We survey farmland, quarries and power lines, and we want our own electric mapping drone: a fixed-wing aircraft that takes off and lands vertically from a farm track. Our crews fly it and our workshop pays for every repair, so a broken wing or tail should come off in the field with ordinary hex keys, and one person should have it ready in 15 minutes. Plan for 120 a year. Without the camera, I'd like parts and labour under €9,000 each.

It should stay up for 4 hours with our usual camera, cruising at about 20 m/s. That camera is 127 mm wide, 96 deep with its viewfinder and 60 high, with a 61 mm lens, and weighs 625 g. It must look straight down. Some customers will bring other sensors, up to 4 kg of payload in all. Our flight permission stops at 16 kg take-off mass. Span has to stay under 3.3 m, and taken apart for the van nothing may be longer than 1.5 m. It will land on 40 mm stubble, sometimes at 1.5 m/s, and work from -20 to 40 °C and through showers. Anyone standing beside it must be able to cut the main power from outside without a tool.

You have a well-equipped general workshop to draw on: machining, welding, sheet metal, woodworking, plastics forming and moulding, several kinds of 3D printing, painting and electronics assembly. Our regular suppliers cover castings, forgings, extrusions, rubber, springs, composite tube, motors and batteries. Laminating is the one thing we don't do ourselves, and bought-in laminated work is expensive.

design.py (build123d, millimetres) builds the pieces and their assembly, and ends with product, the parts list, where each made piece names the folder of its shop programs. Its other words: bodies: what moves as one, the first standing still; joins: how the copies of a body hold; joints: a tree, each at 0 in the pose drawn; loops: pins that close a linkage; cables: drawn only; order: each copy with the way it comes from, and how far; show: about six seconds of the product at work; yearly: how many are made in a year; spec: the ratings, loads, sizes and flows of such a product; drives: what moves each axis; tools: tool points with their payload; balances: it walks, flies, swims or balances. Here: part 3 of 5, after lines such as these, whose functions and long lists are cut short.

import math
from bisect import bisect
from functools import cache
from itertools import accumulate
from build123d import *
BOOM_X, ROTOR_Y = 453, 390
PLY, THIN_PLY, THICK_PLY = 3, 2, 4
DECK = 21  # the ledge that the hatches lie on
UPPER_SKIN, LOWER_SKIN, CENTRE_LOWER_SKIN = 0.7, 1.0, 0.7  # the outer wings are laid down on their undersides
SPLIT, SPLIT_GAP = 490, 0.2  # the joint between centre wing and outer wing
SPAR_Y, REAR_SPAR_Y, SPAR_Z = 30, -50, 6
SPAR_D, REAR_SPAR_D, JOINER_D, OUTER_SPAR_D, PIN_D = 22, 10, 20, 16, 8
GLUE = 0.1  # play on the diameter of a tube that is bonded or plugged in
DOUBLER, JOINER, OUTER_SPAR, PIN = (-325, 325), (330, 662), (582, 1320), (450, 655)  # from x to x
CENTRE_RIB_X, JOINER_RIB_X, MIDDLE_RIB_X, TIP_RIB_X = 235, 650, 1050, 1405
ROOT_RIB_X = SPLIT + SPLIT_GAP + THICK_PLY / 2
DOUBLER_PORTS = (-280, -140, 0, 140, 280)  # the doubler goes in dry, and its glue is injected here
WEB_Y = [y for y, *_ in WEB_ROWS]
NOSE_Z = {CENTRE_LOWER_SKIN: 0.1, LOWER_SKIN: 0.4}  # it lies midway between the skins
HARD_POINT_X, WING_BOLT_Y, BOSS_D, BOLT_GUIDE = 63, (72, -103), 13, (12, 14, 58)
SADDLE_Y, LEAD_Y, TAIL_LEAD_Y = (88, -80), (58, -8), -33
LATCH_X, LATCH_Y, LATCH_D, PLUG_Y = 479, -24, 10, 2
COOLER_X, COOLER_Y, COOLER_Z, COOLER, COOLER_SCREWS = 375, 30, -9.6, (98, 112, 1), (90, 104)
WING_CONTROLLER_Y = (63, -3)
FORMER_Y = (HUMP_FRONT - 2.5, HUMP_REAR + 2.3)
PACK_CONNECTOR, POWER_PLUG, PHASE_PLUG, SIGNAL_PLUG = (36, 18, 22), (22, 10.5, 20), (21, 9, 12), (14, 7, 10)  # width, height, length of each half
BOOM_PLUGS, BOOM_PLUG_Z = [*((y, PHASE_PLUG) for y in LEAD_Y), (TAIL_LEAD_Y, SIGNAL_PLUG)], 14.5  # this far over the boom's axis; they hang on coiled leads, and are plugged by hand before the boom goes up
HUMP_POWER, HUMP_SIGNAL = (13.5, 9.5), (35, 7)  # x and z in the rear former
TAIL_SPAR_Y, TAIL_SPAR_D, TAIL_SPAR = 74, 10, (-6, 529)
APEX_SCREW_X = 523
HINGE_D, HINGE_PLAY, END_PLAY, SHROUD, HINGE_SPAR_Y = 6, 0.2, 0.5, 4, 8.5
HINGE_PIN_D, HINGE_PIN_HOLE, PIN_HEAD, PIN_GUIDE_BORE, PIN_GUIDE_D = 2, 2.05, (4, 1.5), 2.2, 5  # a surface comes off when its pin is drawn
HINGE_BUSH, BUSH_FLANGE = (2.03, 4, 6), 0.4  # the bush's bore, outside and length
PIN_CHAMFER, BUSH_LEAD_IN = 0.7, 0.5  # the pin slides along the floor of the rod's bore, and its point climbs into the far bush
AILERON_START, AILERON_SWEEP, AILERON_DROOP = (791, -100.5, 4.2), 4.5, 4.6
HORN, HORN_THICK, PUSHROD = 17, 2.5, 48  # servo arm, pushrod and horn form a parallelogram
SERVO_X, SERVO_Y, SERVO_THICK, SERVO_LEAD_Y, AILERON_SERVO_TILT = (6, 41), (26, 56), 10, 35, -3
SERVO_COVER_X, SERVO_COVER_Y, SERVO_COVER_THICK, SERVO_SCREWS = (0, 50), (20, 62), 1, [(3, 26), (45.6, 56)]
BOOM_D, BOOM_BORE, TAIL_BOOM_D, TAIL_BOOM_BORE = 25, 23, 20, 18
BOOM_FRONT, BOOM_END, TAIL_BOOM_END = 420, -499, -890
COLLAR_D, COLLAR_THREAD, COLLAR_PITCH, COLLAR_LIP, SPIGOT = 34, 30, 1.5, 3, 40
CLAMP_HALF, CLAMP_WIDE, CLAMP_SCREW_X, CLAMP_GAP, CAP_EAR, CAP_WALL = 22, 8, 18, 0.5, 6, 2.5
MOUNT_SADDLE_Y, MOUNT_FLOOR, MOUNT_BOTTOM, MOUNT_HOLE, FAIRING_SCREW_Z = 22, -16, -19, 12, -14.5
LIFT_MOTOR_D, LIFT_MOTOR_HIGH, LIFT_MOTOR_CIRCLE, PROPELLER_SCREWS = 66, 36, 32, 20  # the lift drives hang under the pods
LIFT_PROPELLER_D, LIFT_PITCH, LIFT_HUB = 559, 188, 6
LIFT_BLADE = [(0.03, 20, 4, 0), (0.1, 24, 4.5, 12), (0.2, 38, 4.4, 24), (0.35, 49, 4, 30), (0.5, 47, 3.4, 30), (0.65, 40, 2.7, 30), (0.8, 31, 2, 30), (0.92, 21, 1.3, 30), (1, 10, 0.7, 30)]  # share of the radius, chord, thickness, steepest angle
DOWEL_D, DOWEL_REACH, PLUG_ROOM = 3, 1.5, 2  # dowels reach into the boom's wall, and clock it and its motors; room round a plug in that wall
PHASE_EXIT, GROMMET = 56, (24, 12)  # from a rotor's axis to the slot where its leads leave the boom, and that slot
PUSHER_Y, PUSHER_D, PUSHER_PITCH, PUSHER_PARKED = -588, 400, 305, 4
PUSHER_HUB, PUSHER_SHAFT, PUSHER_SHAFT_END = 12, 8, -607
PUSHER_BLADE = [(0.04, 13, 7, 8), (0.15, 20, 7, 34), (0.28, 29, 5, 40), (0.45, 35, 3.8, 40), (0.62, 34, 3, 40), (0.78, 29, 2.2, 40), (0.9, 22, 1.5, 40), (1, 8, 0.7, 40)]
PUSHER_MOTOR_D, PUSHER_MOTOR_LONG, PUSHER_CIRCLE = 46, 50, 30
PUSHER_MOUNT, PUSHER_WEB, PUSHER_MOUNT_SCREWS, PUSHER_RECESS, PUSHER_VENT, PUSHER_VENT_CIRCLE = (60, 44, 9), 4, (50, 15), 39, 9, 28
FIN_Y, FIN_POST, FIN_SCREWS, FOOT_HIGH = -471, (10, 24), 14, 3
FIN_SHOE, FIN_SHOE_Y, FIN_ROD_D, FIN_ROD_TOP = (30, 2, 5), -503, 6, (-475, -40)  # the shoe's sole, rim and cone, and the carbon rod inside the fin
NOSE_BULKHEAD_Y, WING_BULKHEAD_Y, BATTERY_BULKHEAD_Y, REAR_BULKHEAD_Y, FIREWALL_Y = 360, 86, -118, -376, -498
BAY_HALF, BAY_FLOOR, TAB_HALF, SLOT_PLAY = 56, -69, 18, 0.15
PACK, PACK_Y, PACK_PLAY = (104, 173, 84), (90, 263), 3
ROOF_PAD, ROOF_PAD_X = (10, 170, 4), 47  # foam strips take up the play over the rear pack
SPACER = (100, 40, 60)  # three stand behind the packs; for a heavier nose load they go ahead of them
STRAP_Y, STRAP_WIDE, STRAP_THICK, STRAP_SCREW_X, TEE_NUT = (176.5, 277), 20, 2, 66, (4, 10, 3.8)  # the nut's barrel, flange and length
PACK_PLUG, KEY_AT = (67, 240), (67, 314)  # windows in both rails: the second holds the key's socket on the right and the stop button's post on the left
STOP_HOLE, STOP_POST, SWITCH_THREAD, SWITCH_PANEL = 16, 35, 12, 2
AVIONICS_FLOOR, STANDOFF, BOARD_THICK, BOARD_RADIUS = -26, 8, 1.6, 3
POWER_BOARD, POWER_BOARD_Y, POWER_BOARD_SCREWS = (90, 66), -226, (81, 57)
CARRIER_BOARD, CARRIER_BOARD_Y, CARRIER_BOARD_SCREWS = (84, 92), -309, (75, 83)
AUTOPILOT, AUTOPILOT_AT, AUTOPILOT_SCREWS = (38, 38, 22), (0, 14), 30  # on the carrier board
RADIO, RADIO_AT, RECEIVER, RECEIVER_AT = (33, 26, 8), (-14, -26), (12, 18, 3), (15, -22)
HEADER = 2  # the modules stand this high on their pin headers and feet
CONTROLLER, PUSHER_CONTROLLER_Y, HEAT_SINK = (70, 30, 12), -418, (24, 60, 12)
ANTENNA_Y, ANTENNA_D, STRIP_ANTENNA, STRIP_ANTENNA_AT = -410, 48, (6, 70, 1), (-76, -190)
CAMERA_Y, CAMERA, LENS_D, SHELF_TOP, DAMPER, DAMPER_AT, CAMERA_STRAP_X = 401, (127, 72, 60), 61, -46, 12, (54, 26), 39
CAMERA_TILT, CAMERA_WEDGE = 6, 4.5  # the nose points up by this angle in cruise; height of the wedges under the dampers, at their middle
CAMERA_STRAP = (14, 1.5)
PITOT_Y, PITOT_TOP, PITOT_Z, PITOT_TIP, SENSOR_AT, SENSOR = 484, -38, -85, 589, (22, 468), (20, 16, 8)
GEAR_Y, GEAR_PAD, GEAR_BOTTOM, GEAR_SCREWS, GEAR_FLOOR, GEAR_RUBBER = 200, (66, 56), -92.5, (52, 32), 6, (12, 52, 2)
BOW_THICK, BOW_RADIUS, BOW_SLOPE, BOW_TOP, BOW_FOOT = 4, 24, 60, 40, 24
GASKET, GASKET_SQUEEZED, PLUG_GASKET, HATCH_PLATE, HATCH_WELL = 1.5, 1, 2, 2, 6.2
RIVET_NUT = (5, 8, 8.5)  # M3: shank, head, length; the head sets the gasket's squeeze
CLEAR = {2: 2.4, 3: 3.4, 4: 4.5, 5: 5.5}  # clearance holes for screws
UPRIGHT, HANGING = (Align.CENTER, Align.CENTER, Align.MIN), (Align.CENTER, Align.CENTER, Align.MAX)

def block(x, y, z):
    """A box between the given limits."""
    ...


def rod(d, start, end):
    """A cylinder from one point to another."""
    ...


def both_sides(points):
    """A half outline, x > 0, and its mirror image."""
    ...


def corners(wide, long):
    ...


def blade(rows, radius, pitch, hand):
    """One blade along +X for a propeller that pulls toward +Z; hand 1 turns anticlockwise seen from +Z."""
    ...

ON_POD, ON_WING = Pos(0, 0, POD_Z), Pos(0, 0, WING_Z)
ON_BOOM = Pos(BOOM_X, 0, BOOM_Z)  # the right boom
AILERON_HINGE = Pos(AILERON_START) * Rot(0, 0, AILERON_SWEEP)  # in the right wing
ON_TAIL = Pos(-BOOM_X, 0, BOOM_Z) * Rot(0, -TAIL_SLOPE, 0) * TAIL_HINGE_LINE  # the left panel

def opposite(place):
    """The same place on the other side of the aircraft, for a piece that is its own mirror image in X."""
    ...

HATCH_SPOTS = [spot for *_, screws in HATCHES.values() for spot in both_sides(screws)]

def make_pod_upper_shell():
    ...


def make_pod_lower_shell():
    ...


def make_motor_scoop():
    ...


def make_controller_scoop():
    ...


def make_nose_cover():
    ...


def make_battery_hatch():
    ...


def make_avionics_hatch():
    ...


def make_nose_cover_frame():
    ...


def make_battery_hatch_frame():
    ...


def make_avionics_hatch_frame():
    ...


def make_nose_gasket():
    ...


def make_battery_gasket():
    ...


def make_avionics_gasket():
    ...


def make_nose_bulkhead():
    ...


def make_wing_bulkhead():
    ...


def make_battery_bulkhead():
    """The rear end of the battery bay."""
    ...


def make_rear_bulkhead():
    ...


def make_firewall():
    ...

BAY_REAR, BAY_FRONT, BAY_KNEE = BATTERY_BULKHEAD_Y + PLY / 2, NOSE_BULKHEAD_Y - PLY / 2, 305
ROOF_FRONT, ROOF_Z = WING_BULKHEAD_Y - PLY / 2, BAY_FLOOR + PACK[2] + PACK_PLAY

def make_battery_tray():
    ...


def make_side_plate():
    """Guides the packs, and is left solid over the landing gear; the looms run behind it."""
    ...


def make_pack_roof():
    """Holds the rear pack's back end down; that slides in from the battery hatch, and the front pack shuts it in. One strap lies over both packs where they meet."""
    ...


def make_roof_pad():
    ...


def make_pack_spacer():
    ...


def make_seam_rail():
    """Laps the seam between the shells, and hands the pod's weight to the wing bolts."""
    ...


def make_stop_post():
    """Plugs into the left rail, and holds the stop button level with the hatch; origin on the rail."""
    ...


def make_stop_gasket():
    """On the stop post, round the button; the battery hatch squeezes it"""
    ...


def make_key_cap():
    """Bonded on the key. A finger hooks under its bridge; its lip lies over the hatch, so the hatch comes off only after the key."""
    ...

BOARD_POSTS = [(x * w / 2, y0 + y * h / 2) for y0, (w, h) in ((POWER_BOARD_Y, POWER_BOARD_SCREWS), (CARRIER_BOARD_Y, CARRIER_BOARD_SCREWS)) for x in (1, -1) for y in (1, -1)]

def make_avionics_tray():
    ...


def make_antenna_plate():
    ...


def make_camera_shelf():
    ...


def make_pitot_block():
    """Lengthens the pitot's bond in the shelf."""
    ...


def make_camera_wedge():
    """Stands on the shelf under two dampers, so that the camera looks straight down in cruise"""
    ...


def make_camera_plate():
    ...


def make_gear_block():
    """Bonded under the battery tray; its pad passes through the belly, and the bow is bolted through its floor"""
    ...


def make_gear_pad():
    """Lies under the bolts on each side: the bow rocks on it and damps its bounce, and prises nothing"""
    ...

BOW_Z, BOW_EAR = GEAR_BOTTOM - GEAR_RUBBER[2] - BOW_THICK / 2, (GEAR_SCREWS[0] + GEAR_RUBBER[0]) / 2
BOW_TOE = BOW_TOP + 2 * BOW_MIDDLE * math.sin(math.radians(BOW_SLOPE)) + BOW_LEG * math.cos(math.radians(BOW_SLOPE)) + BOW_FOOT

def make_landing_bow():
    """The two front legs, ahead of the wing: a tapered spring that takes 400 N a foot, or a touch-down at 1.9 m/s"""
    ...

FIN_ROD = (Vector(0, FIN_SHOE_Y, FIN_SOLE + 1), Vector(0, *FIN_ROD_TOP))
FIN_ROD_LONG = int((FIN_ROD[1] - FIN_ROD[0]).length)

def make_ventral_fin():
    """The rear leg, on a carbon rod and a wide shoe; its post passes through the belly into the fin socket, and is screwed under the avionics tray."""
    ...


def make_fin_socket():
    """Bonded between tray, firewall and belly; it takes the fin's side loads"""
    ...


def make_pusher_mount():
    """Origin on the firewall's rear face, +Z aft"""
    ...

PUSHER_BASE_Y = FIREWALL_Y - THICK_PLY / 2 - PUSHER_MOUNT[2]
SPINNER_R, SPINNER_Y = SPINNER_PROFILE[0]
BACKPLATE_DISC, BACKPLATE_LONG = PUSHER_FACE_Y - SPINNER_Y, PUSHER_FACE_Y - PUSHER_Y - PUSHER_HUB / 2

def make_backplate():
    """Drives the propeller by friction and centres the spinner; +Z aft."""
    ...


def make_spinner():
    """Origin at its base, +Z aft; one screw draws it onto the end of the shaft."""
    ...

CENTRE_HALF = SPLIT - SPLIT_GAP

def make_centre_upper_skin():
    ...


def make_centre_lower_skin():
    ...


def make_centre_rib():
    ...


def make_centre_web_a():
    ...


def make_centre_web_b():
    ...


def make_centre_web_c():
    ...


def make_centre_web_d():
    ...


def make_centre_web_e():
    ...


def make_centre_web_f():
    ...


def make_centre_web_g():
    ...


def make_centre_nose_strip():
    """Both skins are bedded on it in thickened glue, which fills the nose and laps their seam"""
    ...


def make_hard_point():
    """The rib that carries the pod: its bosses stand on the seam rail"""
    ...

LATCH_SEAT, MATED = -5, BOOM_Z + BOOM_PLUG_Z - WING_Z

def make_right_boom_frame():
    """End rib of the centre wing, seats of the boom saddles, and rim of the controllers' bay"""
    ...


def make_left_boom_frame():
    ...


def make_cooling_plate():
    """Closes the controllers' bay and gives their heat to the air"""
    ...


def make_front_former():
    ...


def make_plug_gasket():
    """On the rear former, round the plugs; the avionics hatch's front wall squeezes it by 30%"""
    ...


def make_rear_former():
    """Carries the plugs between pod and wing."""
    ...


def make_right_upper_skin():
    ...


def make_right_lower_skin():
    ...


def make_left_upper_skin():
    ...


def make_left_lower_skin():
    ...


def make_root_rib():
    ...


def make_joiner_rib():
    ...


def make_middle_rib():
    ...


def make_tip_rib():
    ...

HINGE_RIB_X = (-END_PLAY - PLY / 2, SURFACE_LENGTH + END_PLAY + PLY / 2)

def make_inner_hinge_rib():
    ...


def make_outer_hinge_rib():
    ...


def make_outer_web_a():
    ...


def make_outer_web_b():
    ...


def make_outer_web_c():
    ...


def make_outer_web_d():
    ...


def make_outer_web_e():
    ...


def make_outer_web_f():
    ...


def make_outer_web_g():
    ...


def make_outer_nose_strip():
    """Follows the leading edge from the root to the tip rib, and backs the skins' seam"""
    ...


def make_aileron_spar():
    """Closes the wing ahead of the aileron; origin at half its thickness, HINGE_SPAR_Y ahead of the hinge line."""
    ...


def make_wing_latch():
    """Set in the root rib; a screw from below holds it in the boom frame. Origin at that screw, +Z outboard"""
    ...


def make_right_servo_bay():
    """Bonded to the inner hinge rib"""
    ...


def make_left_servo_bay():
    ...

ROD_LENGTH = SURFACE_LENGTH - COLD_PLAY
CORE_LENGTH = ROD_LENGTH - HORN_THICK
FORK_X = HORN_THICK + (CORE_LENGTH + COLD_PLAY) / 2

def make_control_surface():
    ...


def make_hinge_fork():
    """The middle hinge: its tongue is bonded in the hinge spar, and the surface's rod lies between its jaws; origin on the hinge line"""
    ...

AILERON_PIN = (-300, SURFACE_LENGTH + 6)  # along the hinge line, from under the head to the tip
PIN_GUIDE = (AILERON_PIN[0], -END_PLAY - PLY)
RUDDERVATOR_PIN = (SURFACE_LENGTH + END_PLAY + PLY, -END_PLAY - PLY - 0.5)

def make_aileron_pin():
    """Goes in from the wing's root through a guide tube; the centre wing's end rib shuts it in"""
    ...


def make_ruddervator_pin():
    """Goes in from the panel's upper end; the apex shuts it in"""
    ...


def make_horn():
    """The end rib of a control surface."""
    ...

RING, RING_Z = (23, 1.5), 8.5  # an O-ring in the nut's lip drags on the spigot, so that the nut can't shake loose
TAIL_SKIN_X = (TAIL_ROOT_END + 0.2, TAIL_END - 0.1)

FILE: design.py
# ======================================================================== Circuit boards


def bare_board(size, screws, holes=()):
    with BuildPart() as board:
        with BuildSketch():
            RectangleRounded(*size, BOARD_RADIUS)
            with GridLocations(*screws, 2, 2):
                Circle(1.6, mode=Mode.SUBTRACT)
            for at in holes:
                with Locations(at):
                    Circle(1.1, mode=Mode.SUBTRACT)
        extrude(amount=BOARD_THICK)
    return board.part


AUTOPILOT_POSTS = [(AUTOPILOT_AT[0] + x * AUTOPILOT_SCREWS / 2, AUTOPILOT_AT[1] + y * AUTOPILOT_SCREWS / 2) for x in (1, -1) for y in (1, -1)]


def make_distribution_board():
    """Joins the packs in series, measures their current, and feeds the drives and both low-voltage rails."""
    return bare_board(POWER_BOARD, POWER_BOARD_SCREWS)


def make_carrier_board():
    """Carries autopilot, radio and receiver, and leads their signals to the plugs."""
    return bare_board(CARRIER_BOARD, CARRIER_BOARD_SCREWS, AUTOPILOT_POSTS)


# ======================================================================== Bought: standard parts

CAP_HEADS = {2: (3.8, 2, 1.5), 3: (5.5, 3, 2.5), 4: (7, 4, 3), 5: (8.5, 5, 4)}  # ISO 4762: across, high, key
BUTTON_HEADS = {3: (5.7, 1.65, 2), 4: (7.6, 2.2, 2.5)}  # ISO 7380
PAN_HEADS = {2.2: (4.2, 1.8, 1.5), 2.9: (5.5, 2.4, 2)}
NUTS = {3: (5.5, 2.4), 4: (7, 3.2), 8: (13, 6.8), SWITCH_THREAD: (14, 2)}  # ISO 4032, ISO 10511 without its collar, and the switch's panel nut
LOCK_COLLARS = {4: 1.8, 8: 2.4}
WASHERS = {3: (3.2, 7, 0.5), 5: (5.3, 10, 1), 8: (8.4, 16, 1.6)}  # ISO 7089


def make_screw(heads, d, length):
    across, high, key = heads[d]
    with BuildPart() as screw:
        Cylinder(across / 2, high, align=UPRIGHT)
        fillet(screw.edges().sort_by(Axis.Z)[-1], (0.1 if heads is CAP_HEADS else 0.8 if heads is BUTTON_HEADS else 0.45) * high)
        Cylinder(d / 2, length, align=HANGING)
        with BuildSketch(Plane.XY.offset(high)):
            RegularPolygon(key / 2, 6, major_radius=False)
        extrude(amount=-0.55 * high, mode=Mode.SUBTRACT)
    return screw.part


def make_nut(d):
    flats, high = NUTS[d]
    with BuildPart() as nut:
        with BuildSketch():
            RegularPolygon(flats / 2, 6, major_radius=False)
            Circle(d / 2, mode=Mode.SUBTRACT)
        extrude(amount=high)
    return nut.part


def make_lock_nut(d):
    with BuildPart() as nut:
        add(make_nut(d))
        add(make_sleeve(d, 0.9 * NUTS[d][0], NUTS[d][1], NUTS[d][1] + LOCK_COLLARS[d]))
    return nut.part


def make_sleeve(bore, outside, start, end):
    """A washer, insert, rod or tube along Z."""
    with BuildPart() as sleeve:
        with BuildSketch(Plane.XY.offset(start)):
            Circle(outside / 2)
            if bore:
                Circle(bore / 2, mode=Mode.SUBTRACT)
        extrude(amount=end - start)
    return sleeve.part


def make_flanged(bore, outside, long, flange_d, flange, lead_in=0):
    """A bush or tee nut; origin under its flange."""
    with BuildPart() as bush:
        Cylinder(outside / 2, long, align=HANGING)
        Cylinder(flange_d / 2, flange, align=UPRIGHT)
        Cylinder(bore / 2, 2 * long, mode=Mode.SUBTRACT)
        if lead_in:
            chamfer(bush.faces().sort_by(Axis.Z)[0].inner_wires()[0].edges(), lead_in)
    return bush.part


def make_dowel(long):
    with BuildPart() as dowel:
        Cylinder(DOWEL_D / 2, long, align=UPRIGHT)
        chamfer(dowel.edges().filter_by(GeomType.CIRCLE), 0.3)
    return dowel.part


def make_foot(d):
    with BuildPart() as foot:
        Cone(0.42 * d, d / 2, FOOT_HIGH, align=HANGING)
    return foot.part


def make_rivet_nut():
    """Origin under its head; the bulge that forms under the deck is left off"""
    shank, head, long = RIVET_NUT
    with BuildPart() as nut:
        Cylinder(head / 2, GASKET_SQUEEZED, align=UPRIGHT)
        Cylinder(shank / 2, long, align=HANGING)
        Cylinder(1.5, 3 * long, mode=Mode.SUBTRACT)
    return nut.part


def make_grommet():
    with BuildPart() as grommet:
        with BuildSketch(Plane.XY.offset(-BOOM_D / 2 - 0.5)):
            SlotOverall(GROMMET[0] - GLUE, GROMMET[1] - GLUE, rotation=90)
            SlotOverall(GROMMET[0] - 2, GROMMET[1] - 2, rotation=90, mode=Mode.SUBTRACT)
        extrude(amount=4)
    return grommet.part


def make_standoff():
    with BuildPart() as standoff:
        with BuildSketch():
            RegularPolygon(NUTS[3][0] / 2, 6, major_radius=False)
        extrude(amount=STANDOFF)
        Cylinder(1.5, 6, align=HANGING)
        with Locations((0, 0, STANDOFF)):
            Cylinder(1.5, 6, align=HANGING, mode=Mode.SUBTRACT)
    return standoff.part


SWITCH_LONG = 22


def make_arming_switch():
    """Origin under its bezel."""
    with BuildPart() as switch:
        for d, bottom, top in ((SWITCH_THREAD - 1.5, 5 - SWITCH_LONG, -9), (SWITCH_THREAD, -9, 0), (SWITCH_THREAD + 2, 0, 2), (10, 2, 7)):
            add(rod(d, (0, 0, bottom), (0, 0, top)))
        with Locations((0, 0, -SWITCH_LONG)):
            Box(5, 4, 5, align=UPRIGHT)  # the lead's plug
    return switch.part


# ======================================================================== Bought: carbon tubes, cut and drilled by their supplier


def make_main_spar():
    with BuildPart() as spar:
        add(make_sleeve(JOINER_D + GLUE, SPAR_D, -CENTRE_HALF, CENTRE_HALF))
        with BuildSketch(Plane.XZ):
            with Locations([(0, x) for x in DOUBLER_PORTS]):
                Circle(1)
        extrude(amount=SPAR_D, mode=Mode.SUBTRACT)
    return spar.part


def make_lift_boom():
    """Along Z from the middle of the rotors; the plugs stand free in slots on +Y, and the motors' leads come out on -Y. One jig drills the dowels' holes."""
    with BuildPart() as boom:
        add(make_sleeve(BOOM_BORE, BOOM_D, -BOOM_FRONT, -BOOM_END))
        with BuildSketch(Plane.XZ):
            for y, (long, wide, _) in BOOM_PLUGS:
                with Locations((0, -y)):
                    RectangleRounded(wide + PLUG_ROOM, long + PLUG_ROOM, 2.5)
            with Locations((0, -SADDLE_Y[0])):
                Circle(DOWEL_D / 2 + 0.025)
        extrude(amount=-BOOM_D, mode=Mode.SUBTRACT)
        with BuildSketch(Plane.XZ):
            with GridLocations(0, 2 * (ROTOR_Y - PHASE_EXIT), 1, 2):
                SlotOverall(*GROMMET, rotation=90)
            with Locations((0, -MOUNT_SADDLE_Y)), GridLocations(0, 2 * ROTOR_Y, 1, 2):
                Circle(DOWEL_D / 2 + 0.025)
        extrude(amount=BOOM_D, mode=Mode.SUBTRACT)
    return boom.part


def make_tail_spar():
    with BuildPart() as spar:
        add(rod(TAIL_SPAR_D, (TAIL_SPAR[0], 0, 0), (TAIL_SPAR[1], 0, 0)))
        add(rod(TAIL_SPAR_D - 2, (TAIL_SPAR[0], 0, 0), (TAIL_SPAR[1], 0, 0)), mode=Mode.SUBTRACT)
        add(rod(CLEAR[3], (APEX_SCREW_X, 0, 0), (APEX_SCREW_X, 0, -TAIL_SPAR_D)), mode=Mode.SUBTRACT)
    return spar.part


# ======================================================================== Bought: drives

MOTOR_BASE, MOTOR_THREAD, MOTOR_WALL, LIFT_BOSS, LIFT_SHAFT = 7, 6, 4, 3, 6


def motor_screws(circle):
    return [place.position for place in PolarLocations(circle / 2, 4, 45)]


def make_stator(d, long, circle, shaft, slots, vented=False):
    """Base, bearing tube and wound core of an outer-rotor motor; origin on its mounting face."""
    core = d / 2 - MOTOR_WALL - 0.4
    with BuildPart() as stator:
        Cylinder(d / 2, MOTOR_BASE, align=UPRIGHT)
        chamfer(stator.edges().sort_by(Axis.Z)[0], 1)
        Cylinder(shaft / 2 + 4, long - MOTOR_WALL - 0.1, align=UPRIGHT)
        with BuildSketch(Plane.XY.offset(MOTOR_BASE + 2)):
            Circle(core)
            with PolarLocations(0.85 * core, slots):
                Rectangle(0.4 * core, 1.6, mode=Mode.SUBTRACT)
        extrude(amount=long - MOTOR_BASE - MOTOR_WALL - 4)
        Cylinder(shaft / 2 + 0.02, long, align=UPRIGHT, mode=Mode.SUBTRACT)
        Cylinder(shaft / 2 + 2, 2.1, align=UPRIGHT, mode=Mode.SUBTRACT)
        with Locations(motor_screws(circle)):
            Cylinder(2, MOTOR_THREAD, align=UPRIGHT, mode=Mode.SUBTRACT)
        if vented:
            with PolarLocations(PUSHER_VENT_CIRCLE / 2, 3, 0, 270):  # in line with the mount's vents; the leads leave at the fourth
                Cylinder(PUSHER_VENT / 2, MOTOR_BASE, align=UPRIGHT, mode=Mode.SUBTRACT)
    return stator.part


def bell(d, long, shaft):
    """The magnet ring of an outer-rotor motor, its vented end and its shaft with the retaining ring."""
    with BuildPart() as rotor:
        add(rod(d, (0, 0, MOTOR_BASE + 1), (0, 0, long)))
        chamfer(rotor.edges().sort_by(Axis.Z)[-1], 1.5)
        Cylinder(d / 2 - MOTOR_WALL, long - MOTOR_WALL, align=UPRIGHT, mode=Mode.SUBTRACT)
        with PolarLocations(0.33 * d, 6):
            Cylinder(0.075 * d, long, align=UPRIGHT, mode=Mode.SUBTRACT)
        add(rod(shaft - 0.03, (0, 0, 1), (0, 0, long)))
        add(rod(shaft + 3, (0, 0, 1), (0, 0, 2)))
    return rotor.part


PROPELLER_POSTS = [(PROPELLER_SCREWS / 2, 0), (-PROPELLER_SCREWS / 2, 0)]


def make_lift_rotor():
    with BuildPart() as rotor:
        add(bell(LIFT_MOTOR_D, LIFT_MOTOR_HIGH - LIFT_BOSS, LIFT_SHAFT))
        add(rod(PROPELLER_SCREWS + 10, (0, 0, LIFT_MOTOR_HIGH - LIFT_BOSS), (0, 0, LIFT_MOTOR_HIGH)))
        add(rod(3.95, (0, 0, LIFT_MOTOR_HIGH), (0, 0, LIFT_MOTOR_HIGH + 4)))  # pilot
        with Locations([(x, y, LIFT_MOTOR_HIGH) for x, y in PROPELLER_POSTS]):
            Cylinder(1.5, LIFT_BOSS + MOTOR_WALL, align=HANGING, mode=Mode.SUBTRACT)
    return rotor.part


SHAFT_LONG, SHAFT_THREAD = PUSHER_BASE_Y - PUSHER_SHAFT_END, 16


def make_pusher_rotor():
    with BuildPart() as rotor:
        add(bell(PUSHER_MOTOR_D, PUSHER_MOTOR_LONG, PUSHER_SHAFT))
        add(rod(PUSHER_SHAFT - 0.03, (0, 0, PUSHER_MOTOR_LONG), (0, 0, SHAFT_LONG)))
        add(rod(PUSHER_SHAFT, (0, 0, SHAFT_LONG - SHAFT_THREAD), (0, 0, SHAFT_LONG)))
        add(rod(3, (0, 0, SHAFT_LONG - 8), (0, 0, SHAFT_LONG)), mode=Mode.SUBTRACT)
    return rotor.part


def make_propeller(rows, d, pitch, hand, hub, bore, screws=()):
    one = blade(rows, d / 2, pitch, hand)
    with BuildPart() as propeller:
        add([one, one.moved(Rot(0, 0, 180))])
        Cylinder(hub[0] / 2, hub[1])
        with Locations((0, 0, hub[1]), (0, 0, -hub[1])):
            Cylinder(hub[0] / 2, hub[1], mode=Mode.SUBTRACT)
        Cylinder(bore / 2, hub[1], mode=Mode.SUBTRACT)
        for at in screws:
            with Locations(at):
                Cylinder(1.6, hub[1], mode=Mode.SUBTRACT)
    return propeller.part


def make_controller():
    """A speed controller: power in at -X, phases out at +X, its heat spreader below."""
    with BuildPart() as controller:
        Box(*CONTROLLER, align=UPRIGHT)
        fillet(controller.edges().filter_by(Axis.X), 1.5)
        with Locations((0, 0, CONTROLLER[2])), GridLocations(0, 4, 1, 6):
            Box(CONTROLLER[0] - 16, 2, 3, mode=Mode.SUBTRACT)
    return controller.part


def make_heat_sink():
    """Origin on its base, the fins below and along Y."""
    wide, long, high = HEAT_SINK
    with BuildPart() as sink:
        Box(wide, long, 2, align=HANGING)
        with GridLocations((wide - 1) / 6, 0, 7, 1):
            Box(1, long, high, align=HANGING)
    return sink.part


SERVO_SHAFT, EYE_D, EYE_BUSH, EYE_PLAY, EYE_SCREW = 5, 6, 3, 0.1, 5


def make_servo_case():
    """Origin on the output's axis in the horn's outer plane."""
    with BuildPart() as case:
        add(block(SERVO_X, (SERVO_Y[0] - PUSHROD, SERVO_Y[1] - PUSHROD), (-SERVO_THICK / 2, SERVO_THICK / 2)))
        fillet(case.edges().filter_by(Axis.Z), 1.5)
        add(rod(SERVO_SHAFT + 0.05, (0, 0, 0), (SERVO_X[0] + 8, 0, 0)), mode=Mode.SUBTRACT)
        add(rod(SERVO_SHAFT + 3.2, (SERVO_X[0] + 5, 0, 0), (SERVO_X[0] + 8, 0, 0)), mode=Mode.SUBTRACT)
    return case.part


def make_servo_arm():
    """The servo's output gear and shaft with the splined arm."""
    with BuildPart() as arm:
        with BuildSketch(Plane.YZ):
            SlotCenterPoint((0, -HORN / 2), (0, 0), EYE_D)
            Circle(4)
            with Locations((0, -HORN)):
                Circle(1, mode=Mode.SUBTRACT)
        extrude(amount=HORN_THICK)
        add(rod(SERVO_SHAFT, (0, 0, 0), (SERVO_X[0] + 6, 0, 0)))
        add(rod(SERVO_SHAFT + 3, (SERVO_X[0] + 5.1, 0, 0), (SERVO_X[0] + 7.9, 0, 0)))
    return arm.part


def make_pushrod():
    """Origin in the eye at the servo."""
    thick = HORN_THICK - EYE_PLAY
    with BuildPart() as pushrod:
        add(rod(2, (0, 0, 0), (0, -PUSHROD, 0)))
        with BuildSketch(Plane.YZ):
            for y, way in ((0, -1), (-PUSHROD, 1)):
                with Locations((y, 0)):
                    Circle(EYE_D / 2)
                    with Locations((6 * way, 0)):
                        Rectangle(12, 3.5)
        extrude(amount=thick / 2, both=True)
        with Locations((0, 0, 0), (0, -PUSHROD, 0)):
            Cylinder(EYE_BUSH / 2 + 0.025, 2 * thick, rotation=(0, 90, 0), mode=Mode.SUBTRACT)
    return pushrod.part

# ======================================================================== Bought: supply, avionics and payload

POWER_PINS, SIGNAL_PINS, COLLAR_PINS = (4.5, 9, [(5.5, 0), (-5.5, 0)]), (1, 5, [(x, y) for x in (-4.5, -1.5, 1.5, 4.5) for y in (1.3, -1.3)]), (1.5, 5, [(4, 0), (-4, 0), (0, 4)])
PACK_PINS, PHASE_PINS = (10, 12, [(9, 0), (-9, 0)]), (3.5, 6, [(6.5, 0), (0, 0), (-6.5, 0)])
COLLAR_PLUG, COLLAR_FLANGE, SHROUD_WALL = (TAIL_BOOM_BORE - GLUE, 10), (TAIL_BOOM_D + 1, 1.5), 0.8


def make_connector(size, pins, male):
    """One half of a connector, mating at z = 0. The plug lies above, its pins inside a shroud; the socket's keyed nose enters that from below. size: a box, or a diameter and a length."""
    d, long, spots = pins
    wide, high = size[0], size[-2]
    wall = SHROUD_WALL if male else SHROUD_WALL + 0.05
    with BuildPart() as half:
        with BuildSketch():
            RectangleRounded(wide, high, 1.5) if len(size) == 3 else Circle(wide / 2)
        extrude(amount=size[-1] if male else -size[-1])
        with BuildSketch():
            Rectangle(wide - 2 * wall, high - 2 * wall) if len(size) == 3 else Circle(wide / 2 - wall)
            with Locations((wide / 2 - wall, high / 2 - wall)):
                RegularPolygon(high / 5 if len(size) == 3 else 0.7 * wide - wall, 4, mode=Mode.SUBTRACT)  # the key
        extrude(amount=long + 1 if male else long + 0.5, mode=Mode.SUBTRACT if male else Mode.ADD)
        if not male:
            chamfer(half.faces().sort_by(Axis.Z)[-1].edges(), 0.4)
        with Locations([(x, y, long + 1) for x, y in spots]):
            Cylinder(d / 2, long if male else long + 0.5, align=HANGING, mode=Mode.ADD if male else Mode.SUBTRACT)
    return half.part


def make_boom_plug():
    """Its flange stops on the tail boom's end."""
    with BuildPart() as plug:
        add(make_connector(COLLAR_PLUG, COLLAR_PINS, True))
        add(make_sleeve(COLLAR_PLUG[0] - SHROUD_WALL, COLLAR_FLANGE[0], 0, COLLAR_FLANGE[1]))
    return plug.part


def make_module(size, radius=1):
    """A pack or an electronic unit in its case, standing on z = 0."""
    with BuildPart() as module:
        Box(*size, align=UPRIGHT)
        fillet(module.edges().filter_by(Axis.Z), radius)
    return module.part


def make_plug_in(size, header, radius=1):
    """A module over its pin header and four feet, which stand on z = 0."""
    with BuildPart() as module:
        with Locations((0, 0, HEADER)):
            add(make_module(size, radius))
        Box(*header, HEADER, align=UPRIGHT)
        foot = min(size[:2]) / 10
        with GridLocations(size[0] - 2 * foot - 0.4, size[1] - 2 * foot - 0.4, 2, 2):
            Cylinder(0.7 * foot, HEADER, align=UPRIGHT)
    return module.part


def make_autopilot():
    with BuildPart() as autopilot:
        add(make_plug_in(AUTOPILOT, (4, 24), 3))
        chamfer(autopilot.faces().sort_by(Axis.Z)[-1].edges(), 2)
        with GridLocations(AUTOPILOT_SCREWS, AUTOPILOT_SCREWS, 2, 2):
            Cylinder(1, 6, align=UPRIGHT, mode=Mode.SUBTRACT)
    return autopilot.part


def make_satellite_antenna():
    with BuildPart() as antenna:
        Cylinder(ANTENNA_D / 2, 15, align=UPRIGHT)
        fillet(antenna.edges().sort_by(Axis.Z)[-1], 5)
    return antenna.part


def make_camera_strap():
    """A closed band in the XZ plane round camera and plate, which stand on z = 0."""
    (band, thick), wide, high = CAMERA_STRAP, CAMERA[1], CAMERA[2] + THIN_PLY
    with BuildPart() as strap:
        with BuildSketch(Plane.XZ):
            with Locations((0, high / 2)):
                RectangleRounded(wide + 2 * thick, high + 2 * thick, thick)
                Rectangle(wide, high, mode=Mode.SUBTRACT)
        extrude(amount=band / 2, both=True)
    return strap.part


def make_battery_strap():
    """Screwed to both rails, it opens in the middle and is drawn tight over the pack; origin level with the rails' top."""
    high = BAY_FLOOR + PACK[2] - THICK_PLY / 2
    with BuildPart() as strap:
        with BuildSketch(Plane.XZ):
            Rectangle(2 * STRAP_SCREW_X + 16, STRAP_THICK, align=(Align.CENTER, Align.MIN))
            RectangleRounded(PACK[0] + 2 * STRAP_THICK, 2 * (high + STRAP_THICK), STRAP_THICK)
            Rectangle(PACK[0], 2 * high, mode=Mode.SUBTRACT)
            Rectangle(200, 2 * high, align=(Align.CENTER, Align.MAX), mode=Mode.SUBTRACT)
        extrude(amount=STRAP_WIDE / 2, both=True)
        with Locations(both_sides([(STRAP_SCREW_X, 0)])):
            Cylinder(CLEAR[3] / 2, 10, mode=Mode.SUBTRACT)
    return strap.part


def make_camera():
    """Origin on the lens mount; it looks down."""
    with BuildPart() as camera:
        add(make_module(CAMERA, 5))
        with BuildSketch(Plane.XY.offset(6)):
            Polygon(*both_sides([(22, CAMERA[1] / 2), (14, CAMERA[1] / 2 + 24)]), align=None)  # viewfinder
        extrude(amount=CAMERA[2] - 16)
        Cylinder(LENS_D / 2, 36, align=HANGING)
        with Locations((0, 0, -36)):
            Cone(LENS_D / 2 - 6, 12, 4, align=UPRIGHT, mode=Mode.SUBTRACT)
    return camera.part


def make_damper():
    with BuildPart() as damper:
        with BuildSketch(Plane.XZ):
            with BuildLine():
                Polyline((4, 2), (5, 2), (5, 0), (0, 0), (0, DAMPER), (5, DAMPER), (5, DAMPER - 2), (4, DAMPER - 2))
                ThreePointArc((4, 2), (DAMPER / 2, DAMPER / 2), (4, DAMPER - 2))
            make_face()
        revolve(axis=Axis.Z)
    return damper.part


def make_pitot_tube():
    with BuildPart() as pitot:
        with BuildLine():
            FilletPolyline((0, 0, 0), (0, 0, PITOT_Z - PITOT_TOP), (0, PITOT_TIP - PITOT_Y, PITOT_Z - PITOT_TOP), radius=12)
        with BuildSketch():
            Circle(3)
            Circle(1, mode=Mode.SUBTRACT)
        sweep()
    return pitot.part


# ======================================================================== Places

OVER, AFT, OUTBOARD, ABOUT = Rot(180, 0, 0), Rot(90, 0, 0), Rot(0, 90, 0), Rot(0, 0, 180)  # +Z down, aft, to +X; turned about
LAID_OVER, FORE = Rot(0, 180, 0), Rot(-90, 0, 0)


def both(*places, turn=Rot()):
    """Each place and its twin on the other side, the right one first; turn lays a handed piece over to suit."""
    return [twin for place in places for twin in sorted([place, opposite(place) * turn], key=lambda p: -p.position.X)]


def spread(places, spots, z=0, turn=Rot()):
    """The same pattern of spots at each of several places."""
    return [place * Pos(x, y, z) * turn for place in places for x, y, *_ in spots]


def shifted(places, local, turn=Rot()):
    return both(*(place * local for place in places), turn=turn)


# Pod
BOARDS_Z = AVIONICS_FLOOR + STANDOFF
ON_POWER_BOARD, ON_CARRIER = (ON_POD * Pos(0, y, BOARDS_Z + BOARD_THICK) for y in (POWER_BOARD_Y, CARRIER_BOARD_Y))
ON_SHELF, ON_RAIL = ON_POD * Pos(0, 0, SHELF_TOP), ON_POD * Pos(0, 0, THICK_PLY / 2)
ON_DAMPERS = ON_SHELF * Pos(0, CAMERA_Y, CAMERA_WEDGE) * Rot(-CAMERA_TILT, 0, 0)  # the wedges' upper faces
ON_CAMERA = ON_DAMPERS * Pos(0, 0, DAMPER + THIN_PLY)
STOP_AT = (-KEY_AT[0], KEY_AT[1])
ON_SWITCH = ON_POD * Pos(*STOP_AT, STOP_POST)
ON_FIREWALL = ON_POD * Pos(0, FIREWALL_Y - THICK_PLY / 2, 0) * AFT
ON_PUSHER = ON_POD * Pos(0, PUSHER_BASE_Y, 0) * AFT
ON_SHAFT = ON_PUSHER * Rot(0, 0, PUSHER_PARKED)
PUSHER_HUB_END = PUSHER_MOTOR_LONG + BACKPLATE_LONG + PUSHER_HUB
SPACER_Y = [BAY_REAR + (k + 0.5) * SPACER[1] for k in range(3)]
FIN_SPOTS = [(0, FIN_Y + FIN_SCREWS / 2), (0, FIN_Y - FIN_SCREWS / 2)]
GEAR_SPOTS = [(x, GEAR_Y + y) for x, y in corners(*GEAR_SCREWS)]
STRAP_SPOTS = [(side * STRAP_SCREW_X, y) for side in (1, -1) for y in STRAP_Y]
WING_BOLT_SPOTS = [(side * HARD_POINT_X, y) for side in (1, -1) for y in WING_BOLT_Y]

# Connectors: +Z points from the socket to the plug; the side that can be live has the socket
# In the rear former the twins are turned against each other, so that their mirrored leads meet like poles; an XT90 has minus at its key
PACK_JOINTS, KEY_JOINT = both(ON_RAIL * Pos(PACK_PLUG) * Rot(0, 0, 90) * OVER), ON_RAIL * Pos(KEY_AT) * Rot(0, 0, 90)
POWER_JOINTS = both(ON_WING * Pos(HUMP_POWER[0], FORMER_Y[1] - PLY / 2, HUMP_POWER[1]) * FORE * ABOUT, turn=ABOUT)
BOOM_JOINTS = both(*(ON_BOOM * Pos(0, y, BOOM_PLUG_Z) * OVER * Rot(0, 0, 90) for y, _ in BOOM_PLUGS))
SIGNAL_JOINTS = [*both(ON_WING * Pos(HUMP_SIGNAL[0], FORMER_Y[1] - PLY / 2, HUMP_SIGNAL[1]) * FORE, turn=ABOUT), *both(ON_WING * Pos(SPLIT, PLUG_Y, SPAR_Z) * OUTBOARD * Rot(0, 0, 90)), *BOOM_JOINTS[4:]]
COLLARS, COLLAR_MATED = both(ON_BOOM * Pos(0, BOOM_END, 0) * AFT), SPIGOT + COLLAR_FLANGE[1]

# Wing and booms
WEBS = [[ON_WING * Pos(0, y, 0) * turn for turn in (Rot(), ABOUT)] for y in WEB_Y]
NOSE_STRIPS = {skin: [ON_WING * Pos(0, 0, z) * turn for turn in (Rot(), LAID_OVER)] for skin, z in NOSE_Z.items()}
COOLERS = both(ON_WING * Pos(COOLER_X, COOLER_Y, COOLER_Z))
CONTROLLERS = [*both(*(ON_WING * Pos(COOLER_X, y, COOLER_Z) for y in WING_CONTROLLER_Y), turn=ABOUT), ON_POD * Pos(0, PUSHER_CONTROLLER_Y, AVIONICS_FLOOR) * Rot(0, 0, -90)]
SADDLES = both(*(ON_BOOM * Pos(0, y, 0) for y in SADDLE_Y))
MOUNTS = both(ON_BOOM * Pos(0, ROTOR_Y, 0), ON_BOOM * Pos(0, -ROTOR_Y, 0))  # front right, front left, rear right, rear left
CAPS = [*spread(MOUNTS, [(0, MOUNT_SADDLE_Y), (0, -MOUNT_SADDLE_Y)]), *(place * OVER for place in SADDLES)]
CLAMP_SPOTS = both_sides([(CLAMP_SCREW_X, 0)])
LIFT_MOTORS = [place * Pos(0, 0, MOUNT_BOTTOM) * OVER * Rot(0, 0, 90) for place in MOUNTS]
LIFT_PROPELLERS = [place * Pos(0, 0, LIFT_MOTOR_HIGH + LIFT_HUB / 2) * OVER for place in LIFT_MOTORS]
LIFT_HAND = (1, -1, -1, 1)  # anticlockwise from above is 1

# Controls: the right aileron and the left ruddervator
HINGES, DROOPS, TILTS = (ON_WING * AILERON_HINGE, ON_TAIL), (AILERON_DROOP, 0), (AILERON_SERVO_TILT, 0)
SURFACES = [hinge * Rot(droop, 0, 0) for hinge, droop in zip(HINGES, DROOPS)]
SERVOS = [hinge * Rot(tilt, 0, 0) for hinge, tilt in zip(HINGES, TILTS)]
ARMS = [servo * Pos(0, PUSHROD, 0) * Rot(droop - tilt, 0, 0) for servo, droop, tilt in zip(SERVOS, DROOPS, TILTS)]
PUSHRODS = [arm * Pos(1.5 * HORN_THICK + EYE_PLAY / 2, 0, -HORN) * Rot(tilt - droop, 0, 0) for arm, droop, tilt in zip(ARMS, DROOPS, TILTS)]
EYE_SCREW_AT = Pos(EYE_SCREW + EYE_PLAY, 0, -HORN) * OUTBOARD
COVER_SCREWS = [shifted(SERVOS, Pos(x, y, -SERVO_THICK / 2 - SERVO_COVER_THICK) * OVER) for x, y in SERVO_SCREWS]
BUSH_AT = (Rot(0, -90, 0), Pos(ROD_LENGTH, 0, 0) * OUTBOARD)  # at the horn, and at the far end
TAIL_SKINS = shifted([ON_TAIL], Pos(sum(TAIL_SKIN_X) / 2, 0, 0))


if __name__ == "__main__":
    cap_screw = cache(lambda d, length: make_screw(CAP_HEADS, d, length))
    button_screw = cache(lambda d, length: make_screw(BUTTON_HEADS, d, length))
    tapping_screw = cache(lambda d, length: make_screw(PAN_HEADS, d, length))
    washer = cache(lambda d: make_sleeve(*WASHERS[d][:2], 0, WASHERS[d][2]))
    insert = cache(lambda d, length: make_sleeve(d, d + 1, -length, 0))
    piece = cache(lambda make, *sizes: make(*sizes))
    o_ring = Torus(sum(RING) / 2, RING[1] / 2)
    lift_propeller = {hand: make_propeller(LIFT_BLADE, LIFT_PROPELLER_D, LIFT_PITCH, hand, (PROPELLER_SCREWS + 10, LIFT_HUB), 4, PROPELLER_POSTS) for hand in (1, -1)}
    power_plug, power_socket = (make_connector(POWER_PLUG, POWER_PINS, male) for male in (True, False))
    pack_plug, pack_socket = (make_connector(PACK_CONNECTOR, PACK_PINS, male) for male in (True, False))
    phase_plug, phase_socket = (make_connector(PHASE_PLUG, PHASE_PINS, male) for male in (True, False))
    signal_plug, signal_socket = (make_connector(SIGNAL_PLUG, SIGNAL_PINS, male) for male in (True, False))
    collar_socket = make_connector(COLLAR_PLUG, COLLAR_PINS, False)
    hinge_bush = make_flanged(*HINGE_BUSH, HINGE_D, BUSH_FLANGE, BUSH_LEAD_IN)
    tee_nut = make_flanged(3, TEE_NUT[0], TEE_NUT[2], TEE_NUT[1], 1)
    on_spar, on_rear_spar = (ON_WING * Pos(0, y, SPAR_Z) * OUTBOARD for y in (SPAR_Y, REAR_SPAR_Y))
    right_tail = opposite(ON_TAIL)

    assembly = Compound(children=[
        ON_POD * make_pod_lower_shell(),  # Pod lower shell-1
        ON_POD * make_pod_upper_shell(),  # Pod upper shell-1
        ON_POD * make_motor_scoop(),  # Motor scoop-1
        ON_POD * make_controller_scoop(),  # Controller scoop-1
        ON_POD * make_nose_cover(),  # Nose cover-1
        ON_POD * make_battery_hatch(),  # Battery hatch-1
        ON_POD * make_avionics_hatch(),  # Avionics hatch-1
        ON_POD * make_nose_cover_frame(),  # Nose cover frame-1
        ON_POD * make_battery_hatch_frame(),  # Battery hatch frame-1
        ON_POD * make_avionics_hatch_frame(),  # Avionics hatch frame-1
        ON_POD * Pos(0, 0, DECK) * make_nose_gasket(),  # Nose gasket-1
        ON_POD * Pos(0, 0, DECK) * make_battery_gasket(),  # Battery gasket-1
        ON_POD * Pos(0, 0, DECK) * make_avionics_gasket(),  # Avionics gasket-1
        ON_WING * Pos(0, FORMER_Y[1] - PLY / 2, 0) * make_plug_gasket(),  # Plug gasket-1
        *[place * piece(make_rivet_nut) for place in spread([ON_POD], HATCH_SPOTS, DECK)],  # Deck nut
        *[place * button_screw(3, 10) for place in spread([ON_POD], HATCH_SPOTS, DECK + GASKET_SQUEEZED + HATCH_PLATE)],  # Hatch screw
        ON_POD * Pos(0, NOSE_BULKHEAD_Y, 0) * make_nose_bulkhead(),  # Nose bulkhead-1
        ON_POD * Pos(0, WING_BULKHEAD_Y, 0) * make_wing_bulkhead(),  # Wing bulkhead-1
        ON_POD * Pos(0, BATTERY_BULKHEAD_Y, 0) * make_battery_bulkhead(),  # Battery bulkhead-1
        ON_POD * Pos(0, REAR_BULKHEAD_Y, 0) * make_rear_bulkhead(),  # Rear bulkhead-1
        ON_POD * Pos(0, FIREWALL_Y, 0) * make_firewall(),  # Firewall-1
        ON_POD * Pos(0, 0, BAY_FLOOR) * make_battery_tray(),  # Battery tray-1
        *[place * piece(make_side_plate) for place in both(ON_POD * Pos(BAY_HALF - THIN_PLY / 2, 0, 0))],  # Side plate
        ON_POD * Pos(0, (BAY_REAR + ROOF_FRONT) / 2, ROOF_Z) * make_pack_roof(),  # Pack roof-1
        *[place * piece(make_roof_pad) for place in both(ON_POD * Pos(ROOF_PAD_X, (BAY_REAR + ROOF_FRONT) / 2, ROOF_Z))],  # Roof pad
        *[ON_POD * Pos(0, y, BAY_FLOOR + SPACER[2] / 2) * piece(make_pack_spacer) for y in SPACER_Y],  # Pack spacer
        *[place * piece(make_seam_rail) for place in (ON_POD, ON_POD * LAID_OVER)],  # Seam rail
        *[place * piece(make_sleeve, *BOLT_GUIDE[:2], 0, BOLT_GUIDE[2]) for place in spread([ON_RAIL], WING_BOLT_SPOTS, -THICK_PLY, OVER)],  # Bolt guide
        ON_POD * Pos(0, 0, AVIONICS_FLOOR) * make_avionics_tray(),  # Avionics tray-1
        ON_RAIL * Pos(0, ANTENNA_Y, 0) * make_antenna_plate(),  # Antenna plate-1
        ON_SHELF * make_camera_shelf(),  # Camera shelf-1
        ON_CAMERA * Pos(0, 0, -THIN_PLY) * make_camera_plate(),  # Camera plate-1
        *[place * piece(make_camera_wedge) for place in both(ON_SHELF * Pos(DAMPER_AT[0], CAMERA_Y, 0))],  # Camera wedge
        *[place * piece(make_damper) for place in spread([ON_DAMPERS], corners(2 * DAMPER_AT[0], 2 * DAMPER_AT[1]))],  # Damper
        ON_CAMERA * make_camera(),  # Camera-1
        *[place * piece(make_camera_strap) for place in both(ON_CAMERA * Pos(CAMERA_STRAP_X, 0, -THIN_PLY) * Rot(0, 0, 90))],  # Camera strap
        ON_SHELF * Pos(0, PITOT_Y, 0) * make_pitot_block(),  # Pitot block-1
        ON_POD * Pos(0, PITOT_Y, PITOT_TOP) * make_pitot_tube(),  # Pitot tube-1
        ON_SHELF * Pos(SENSOR_AT) * make_module(SENSOR),  # Airspeed sensor-1
        ON_SHELF * Pos(-SENSOR_AT[0], SENSOR_AT[1]) * make_module(SENSOR),  # Compass-1
        *[ON_POD * Pos(0, y, BAY_FLOOR) * piece(make_module, PACK, 4) for y in PACK_Y],  # Battery pack
        *[ON_RAIL * Pos(0, y, 0) * piece(make_battery_strap) for y in STRAP_Y],  # Battery strap
        *[place * tee_nut for place in spread([ON_RAIL], STRAP_SPOTS, -THICK_PLY, OVER)],  # Strap nut
        *[place * washer(3) for place in spread([ON_RAIL], STRAP_SPOTS, STRAP_THICK)],  # Strap washer
        *[place * button_screw(3, 8) for place in spread([ON_RAIL], STRAP_SPOTS, STRAP_THICK + WASHERS[3][2])],  # Strap screw
        *[place * pack_socket for place in PACK_JOINTS],  # Pack socket
        *[place * pack_plug for place in PACK_JOINTS],  # Pack plug
        KEY_JOINT * pack_socket,  # Key socket-1
        KEY_JOINT * pack_plug,  # Key plug-1
        ON_POD * make_key_cap(),  # Key cap-1
        *[place * phase_socket for place in BOOM_JOINTS[:4]],  # Phase socket
        *[place * phase_plug for place in BOOM_JOINTS[:4]],  # Phase plug
        *[place * power_socket for place in POWER_JOINTS],  # Power socket
        *[place * power_plug for place in POWER_JOINTS],  # Power plug
        *[place * signal_socket for place in SIGNAL_JOINTS],  # Signal socket
        *[place * signal_plug for place in SIGNAL_JOINTS],  # Signal plug
        ON_RAIL * Pos(STOP_AT) * make_stop_post(),  # Stop post-1
        ON_POD * make_stop_gasket(),  # Stop gasket-1
        ON_SWITCH * make_arming_switch(),  # Arming switch-1
        ON_SWITCH * Pos(0, 0, -SWITCH_PANEL) * OVER * make_nut(SWITCH_THREAD),  # Switch nut-1
        *[place * piece(make_standoff) for place in spread([ON_POD], BOARD_POSTS, AVIONICS_FLOOR)],  # Standoff
        *[place * piece(make_nut, 3) for place in spread([ON_POD], BOARD_POSTS, AVIONICS_FLOOR - PLY, OVER)],  # Standoff nut
        *[place * button_screw(3, 6) for place in spread([ON_POD], BOARD_POSTS, BOARDS_Z + BOARD_THICK)],  # Board screw
        ON_POWER_BOARD * Pos(0, 0, -BOARD_THICK) * make_distribution_board(),  # Distribution board-1
        ON_CARRIER * Pos(0, 0, -BOARD_THICK) * make_carrier_board(),  # Carrier board-1
        ON_CARRIER * Pos(AUTOPILOT_AT) * make_autopilot(),  # Autopilot-1
        *[place * cap_screw(2, 6) for place in spread([ON_CARRIER], AUTOPILOT_POSTS, -BOARD_THICK, OVER)],  # Autopilot screw
        ON_CARRIER * Pos(RADIO_AT) * make_plug_in(RADIO, (8, 2)),  # Data radio-1
        ON_CARRIER * Pos(RECEIVER_AT) * make_plug_in(RECEIVER, (6, 2)),  # Receiver-1
        ON_RAIL * Pos(STRIP_ANTENNA_AT) * make_module(STRIP_ANTENNA),  # Radio antenna-1
        ON_RAIL * Pos(0, ANTENNA_Y, THIN_PLY) * make_satellite_antenna(),  # Satellite antenna-1
        ON_POD * Pos(0, GEAR_Y, 0) * make_gear_block(),  # Gear block-1
        *[place * piece(make_lock_nut, 4) for place in spread([ON_POD], GEAR_SPOTS, GEAR_BOTTOM + GEAR_FLOOR)],  # Gear nut
        *[place * piece(make_gear_pad) for place in both(ON_POD * Pos(GEAR_SCREWS[0] / 2, GEAR_Y, GEAR_BOTTOM))],  # Gear pad
        ON_POD * Pos(0, GEAR_Y, BOW_Z) * make_landing_bow(),  # Landing bow-1
        *[place * cap_screw(4, 20) for place in spread([ON_POD], GEAR_SPOTS, BOW_Z - BOW_THICK / 2, OVER)],  # Gear screw
        *[place * piece(make_foot, 22) for place in both(Pos(BOW_TOE - BOW_FOOT / 2, GEAR_Y, FOOT_HIGH))],  # Front foot
        ON_POD * make_fin_socket(),  # Fin socket-1
        ON_POD * make_ventral_fin(),  # Ventral fin-1
        *[place * insert(3, 6) for place in spread([ON_POD], FIN_SPOTS, AVIONICS_FLOOR - PLY)],  # Fin insert
        *[place * button_screw(3, 8) for place in spread([ON_POD], FIN_SPOTS, AVIONICS_FLOOR)],  # Fin screw
        ON_POD * Plane(FIN_ROD[0], z_dir=FIN_ROD[1] - FIN_ROD[0]).location * make_sleeve(0, FIN_ROD_D, 0, FIN_ROD_LONG),  # Fin rod-1
        Pos(0, FIN_SHOE_Y, FOOT_HIGH) * make_foot(FIN_SHOE[0]),  # Rear foot-1
        ON_FIREWALL * make_pusher_mount(),  # Pusher mount-1
        *[place * washer(3) for place in spread([ON_FIREWALL], corners(*PUSHER_MOUNT_SCREWS), -THICK_PLY, OVER)],  # Firewall washer
        *[place * cap_screw(3, 12) for place in spread([ON_FIREWALL], corners(*PUSHER_MOUNT_SCREWS), -THICK_PLY - WASHERS[3][2], OVER)],  # Firewall screw
        ON_PUSHER * make_stator(PUSHER_MOTOR_D, PUSHER_MOTOR_LONG, PUSHER_CIRCLE, PUSHER_SHAFT, 12, vented=True),  # Pusher stator-1
        ON_SHAFT * make_pusher_rotor(),  # Pusher rotor-1
        ON_SHAFT * Pos(0, 0, PUSHER_MOTOR_LONG) * make_backplate(),  # Backplate-1
        ON_SHAFT * Pos(0, 0, PUSHER_BASE_Y - PUSHER_Y) * OVER * make_propeller(PUSHER_BLADE, PUSHER_D, PUSHER_PITCH, 1, (20, PUSHER_HUB), PUSHER_SHAFT + 0.1),  # Pusher propeller-1
        ON_SHAFT * Pos(0, 0, PUSHER_HUB_END) * washer(8),  # Propeller washer-1
        ON_SHAFT * Pos(0, 0, PUSHER_HUB_END + WASHERS[8][2]) * make_lock_nut(8),  # Propeller nut-1
        ON_SHAFT * Pos(0, 0, PUSHER_BASE_Y - SPINNER_Y) * make_spinner(),  # Spinner-1
        ON_SHAFT * Pos(0, 0, SHAFT_LONG + 6) * cap_screw(3, 12),  # Spinner screw-1
        ON_WING * make_centre_upper_skin(),  # Centre upper skin-1
        ON_WING * make_centre_lower_skin(),  # Centre lower skin-1
        on_spar * make_main_spar(),  # Main spar-1
        on_spar * make_sleeve(JOINER_D - 2, JOINER_D, *DOUBLER),  # Spar doubler-1
        on_rear_spar * make_sleeve(PIN_D + GLUE, REAR_SPAR_D, -CENTRE_HALF, CENTRE_HALF),  # Rear spar-1
        *[place * piece(make_hard_point) for place in both(ON_WING * Pos(HARD_POINT_X, 0, 0))],  # Hard point
        *[place * insert(5, 8) for place in spread([ON_RAIL], WING_BOLT_SPOTS, 0, OVER)],  # Wing insert
        *[place * washer(5) for place in spread([ON_RAIL], WING_BOLT_SPOTS, -THICK_PLY, OVER)],  # Wing washer
        *[place * cap_screw(5, 12) for place in spread([ON_RAIL], WING_BOLT_SPOTS, -THICK_PLY - WASHERS[5][2], OVER)],  # Wing bolt
        *[place * piece(make_centre_rib) for place in both(ON_WING * Pos(CENTRE_RIB_X, 0, 0))],  # Centre rib
        *[place * piece(make_centre_web_a) for place in WEBS[0]],  # Centre web A
        *[place * piece(make_centre_web_b) for place in WEBS[1]],  # Centre web B
        *[place * piece(make_centre_web_c) for place in WEBS[2]],  # Centre web C
        *[place * piece(make_centre_web_d) for place in WEBS[3]],  # Centre web D
        *[place * piece(make_centre_web_e) for place in WEBS[4]],  # Centre web E
        *[place * piece(make_centre_web_f) for place in WEBS[5]],  # Centre web F
        *[place * piece(make_centre_web_g) for place in WEBS[6]],  # Centre web G
        *[place * piece(make_centre_nose_strip) for place in NOSE_STRIPS[CENTRE_LOWER_SKIN]],  # Centre nose strip
        ON_WING * make_right_boom_frame(),  # Right boom frame-1
        ON_WING * make_left_boom_frame(),  # Left boom frame-1
        ON_WING * Pos(0, FORMER_Y[0], 0) * make_front_former(),  # Front former-1
        ON_WING * Pos(0, FORMER_Y[1], 0) * make_rear_former(),  # Rear former-1
        *[place * piece(make_cooling_plate) for place in COOLERS],  # Cooling plate
        *[place * tapping_screw(2.9, 9.5) for place in spread(COOLERS, corners(*COOLER_SCREWS), -COOLER[2], OVER)],  # Cooling plate screw
        *[place * piece(make_controller) for place in CONTROLLERS],  # Speed controller
        ON_POD * Pos(0, PUSHER_CONTROLLER_Y, AVIONICS_FLOOR) * make_heat_sink(),  # Heat sink-1
        ON_WING * make_right_upper_skin(),  # Right upper skin-1
        ON_WING * make_right_lower_skin(),  # Right lower skin-1
        ON_WING * make_left_upper_skin(),  # Left upper skin-1
        ON_WING * make_left_lower_skin(),  # Left lower skin-1
        *[place * piece(make_sleeve, OUTER_SPAR_D + GLUE, JOINER_D, *JOINER) for place in both(on_spar)],  # Wing joiner
        *[place * piece(make_sleeve, OUTER_SPAR_D - 2, OUTER_SPAR_D, *OUTER_SPAR) for place in both(on_spar)],  # Outer spar
        *[place * piece(make_sleeve, PIN_D - 2, PIN_D, *PIN) for place in both(on_rear_spar)],  # Locating pin
        *[place * piece(make_root_rib) for place in both(ON_WING * Pos(ROOT_RIB_X, 0, 0))],  # Root rib
        *[place * piece(make_joiner_rib) for place in both(ON_WING * Pos(JOINER_RIB_X, 0, 0))],  # Joiner rib
        *[place * piece(make_middle_rib) for place in both(ON_WING * Pos(MIDDLE_RIB_X, 0, 0))],  # Middle rib
        *[place * piece(make_tip_rib) for place in both(ON_WING * Pos(TIP_RIB_X, 0, 0))],  # Tip rib
        *[place * piece(make_inner_hinge_rib) for place in both(HINGES[0] * Pos(HINGE_RIB_X[0], 0, 0))],  # Inner hinge rib
        *[place * piece(make_outer_hinge_rib) for place in both(HINGES[0] * Pos(HINGE_RIB_X[1], 0, 0))],  # Outer hinge rib
        *[place * piece(make_aileron_spar) for place in both(HINGES[0] * Pos(0, HINGE_SPAR_Y, 0), turn=ABOUT)],  # Aileron spar
        *[place * piece(make_outer_web_a) for place in WEBS[0]],  # Outer web A
        *[place * piece(make_outer_web_b) for place in WEBS[1]],  # Outer web B
        *[place * piece(make_outer_web_c) for place in WEBS[2]],  # Outer web C
        *[place * piece(make_outer_web_d) for place in WEBS[3]],  # Outer web D
        *[place * piece(make_outer_web_e) for place in WEBS[4]],  # Outer web E
        *[place * piece(make_outer_web_f) for place in WEBS[5]],  # Outer web F
        *[place * piece(make_outer_web_g) for place in WEBS[6]],  # Outer web G

        *[place * piece(make_outer_nose_strip) for place in NOSE_STRIPS[LOWER_SKIN]],  # Outer nose strip
        *[place * piece(make_wing_latch) for place in both(ON_WING * Pos(LATCH_X, LATCH_Y, SPAR_Z) * OUTBOARD)],  # Wing latch
        *[place * cap_screw(4, 16) for place in both(ON_WING * Pos(LATCH_X, LATCH_Y, LATCH_SEAT) * OVER)],  # Latch screw
        SERVOS[0] * make_right_servo_bay(),  # Right servo bay-1
        opposite(SERVOS[0]) * make_left_servo_bay(),  # Left servo bay-1
        *[place * piece(make_control_surface) for place in shifted(SURFACES, Pos(HORN_THICK + CORE_LENGTH / 2, 0, 0))],  # Control surface
        *[place * piece(make_horn) for place in shifted(SURFACES, Pos(HORN_THICK / 2, 0, 0))],  # Horn
        *[place * piece(make_sleeve, HINGE_BUSH[1] + GLUE, HINGE_D, 0, ROD_LENGTH) for place in shifted(SURFACES, OUTBOARD)],  # Hinge rod
        *[place * hinge_bush for end in BUSH_AT for place in shifted(SURFACES, end)],  # Hinge bush
        *[place * piece(make_hinge_fork) for place in shifted(HINGES, Pos(FORK_X, 0, 0))],  # Hinge fork
        *[place * piece(make_sleeve, PIN_GUIDE_BORE, PIN_GUIDE_D, *PIN_GUIDE) for place in both(HINGES[0] * OUTBOARD)],  # Pin guide
        *[place * piece(make_aileron_pin) for place in both(HINGES[0] * Pos(AILERON_PIN[0], 0, 0) * Rot(0, -90, 0))],  # Aileron pin
        *[place * piece(make_ruddervator_pin) for place in both(HINGES[1] * Pos(RUDDERVATOR_PIN[0], 0, 0) * OUTBOARD)],  # Ruddervator pin
        *[place * piece(make_servo_case) for place in shifted(SERVOS, Pos(0, PUSHROD, 0), LAID_OVER)],  # Servo case
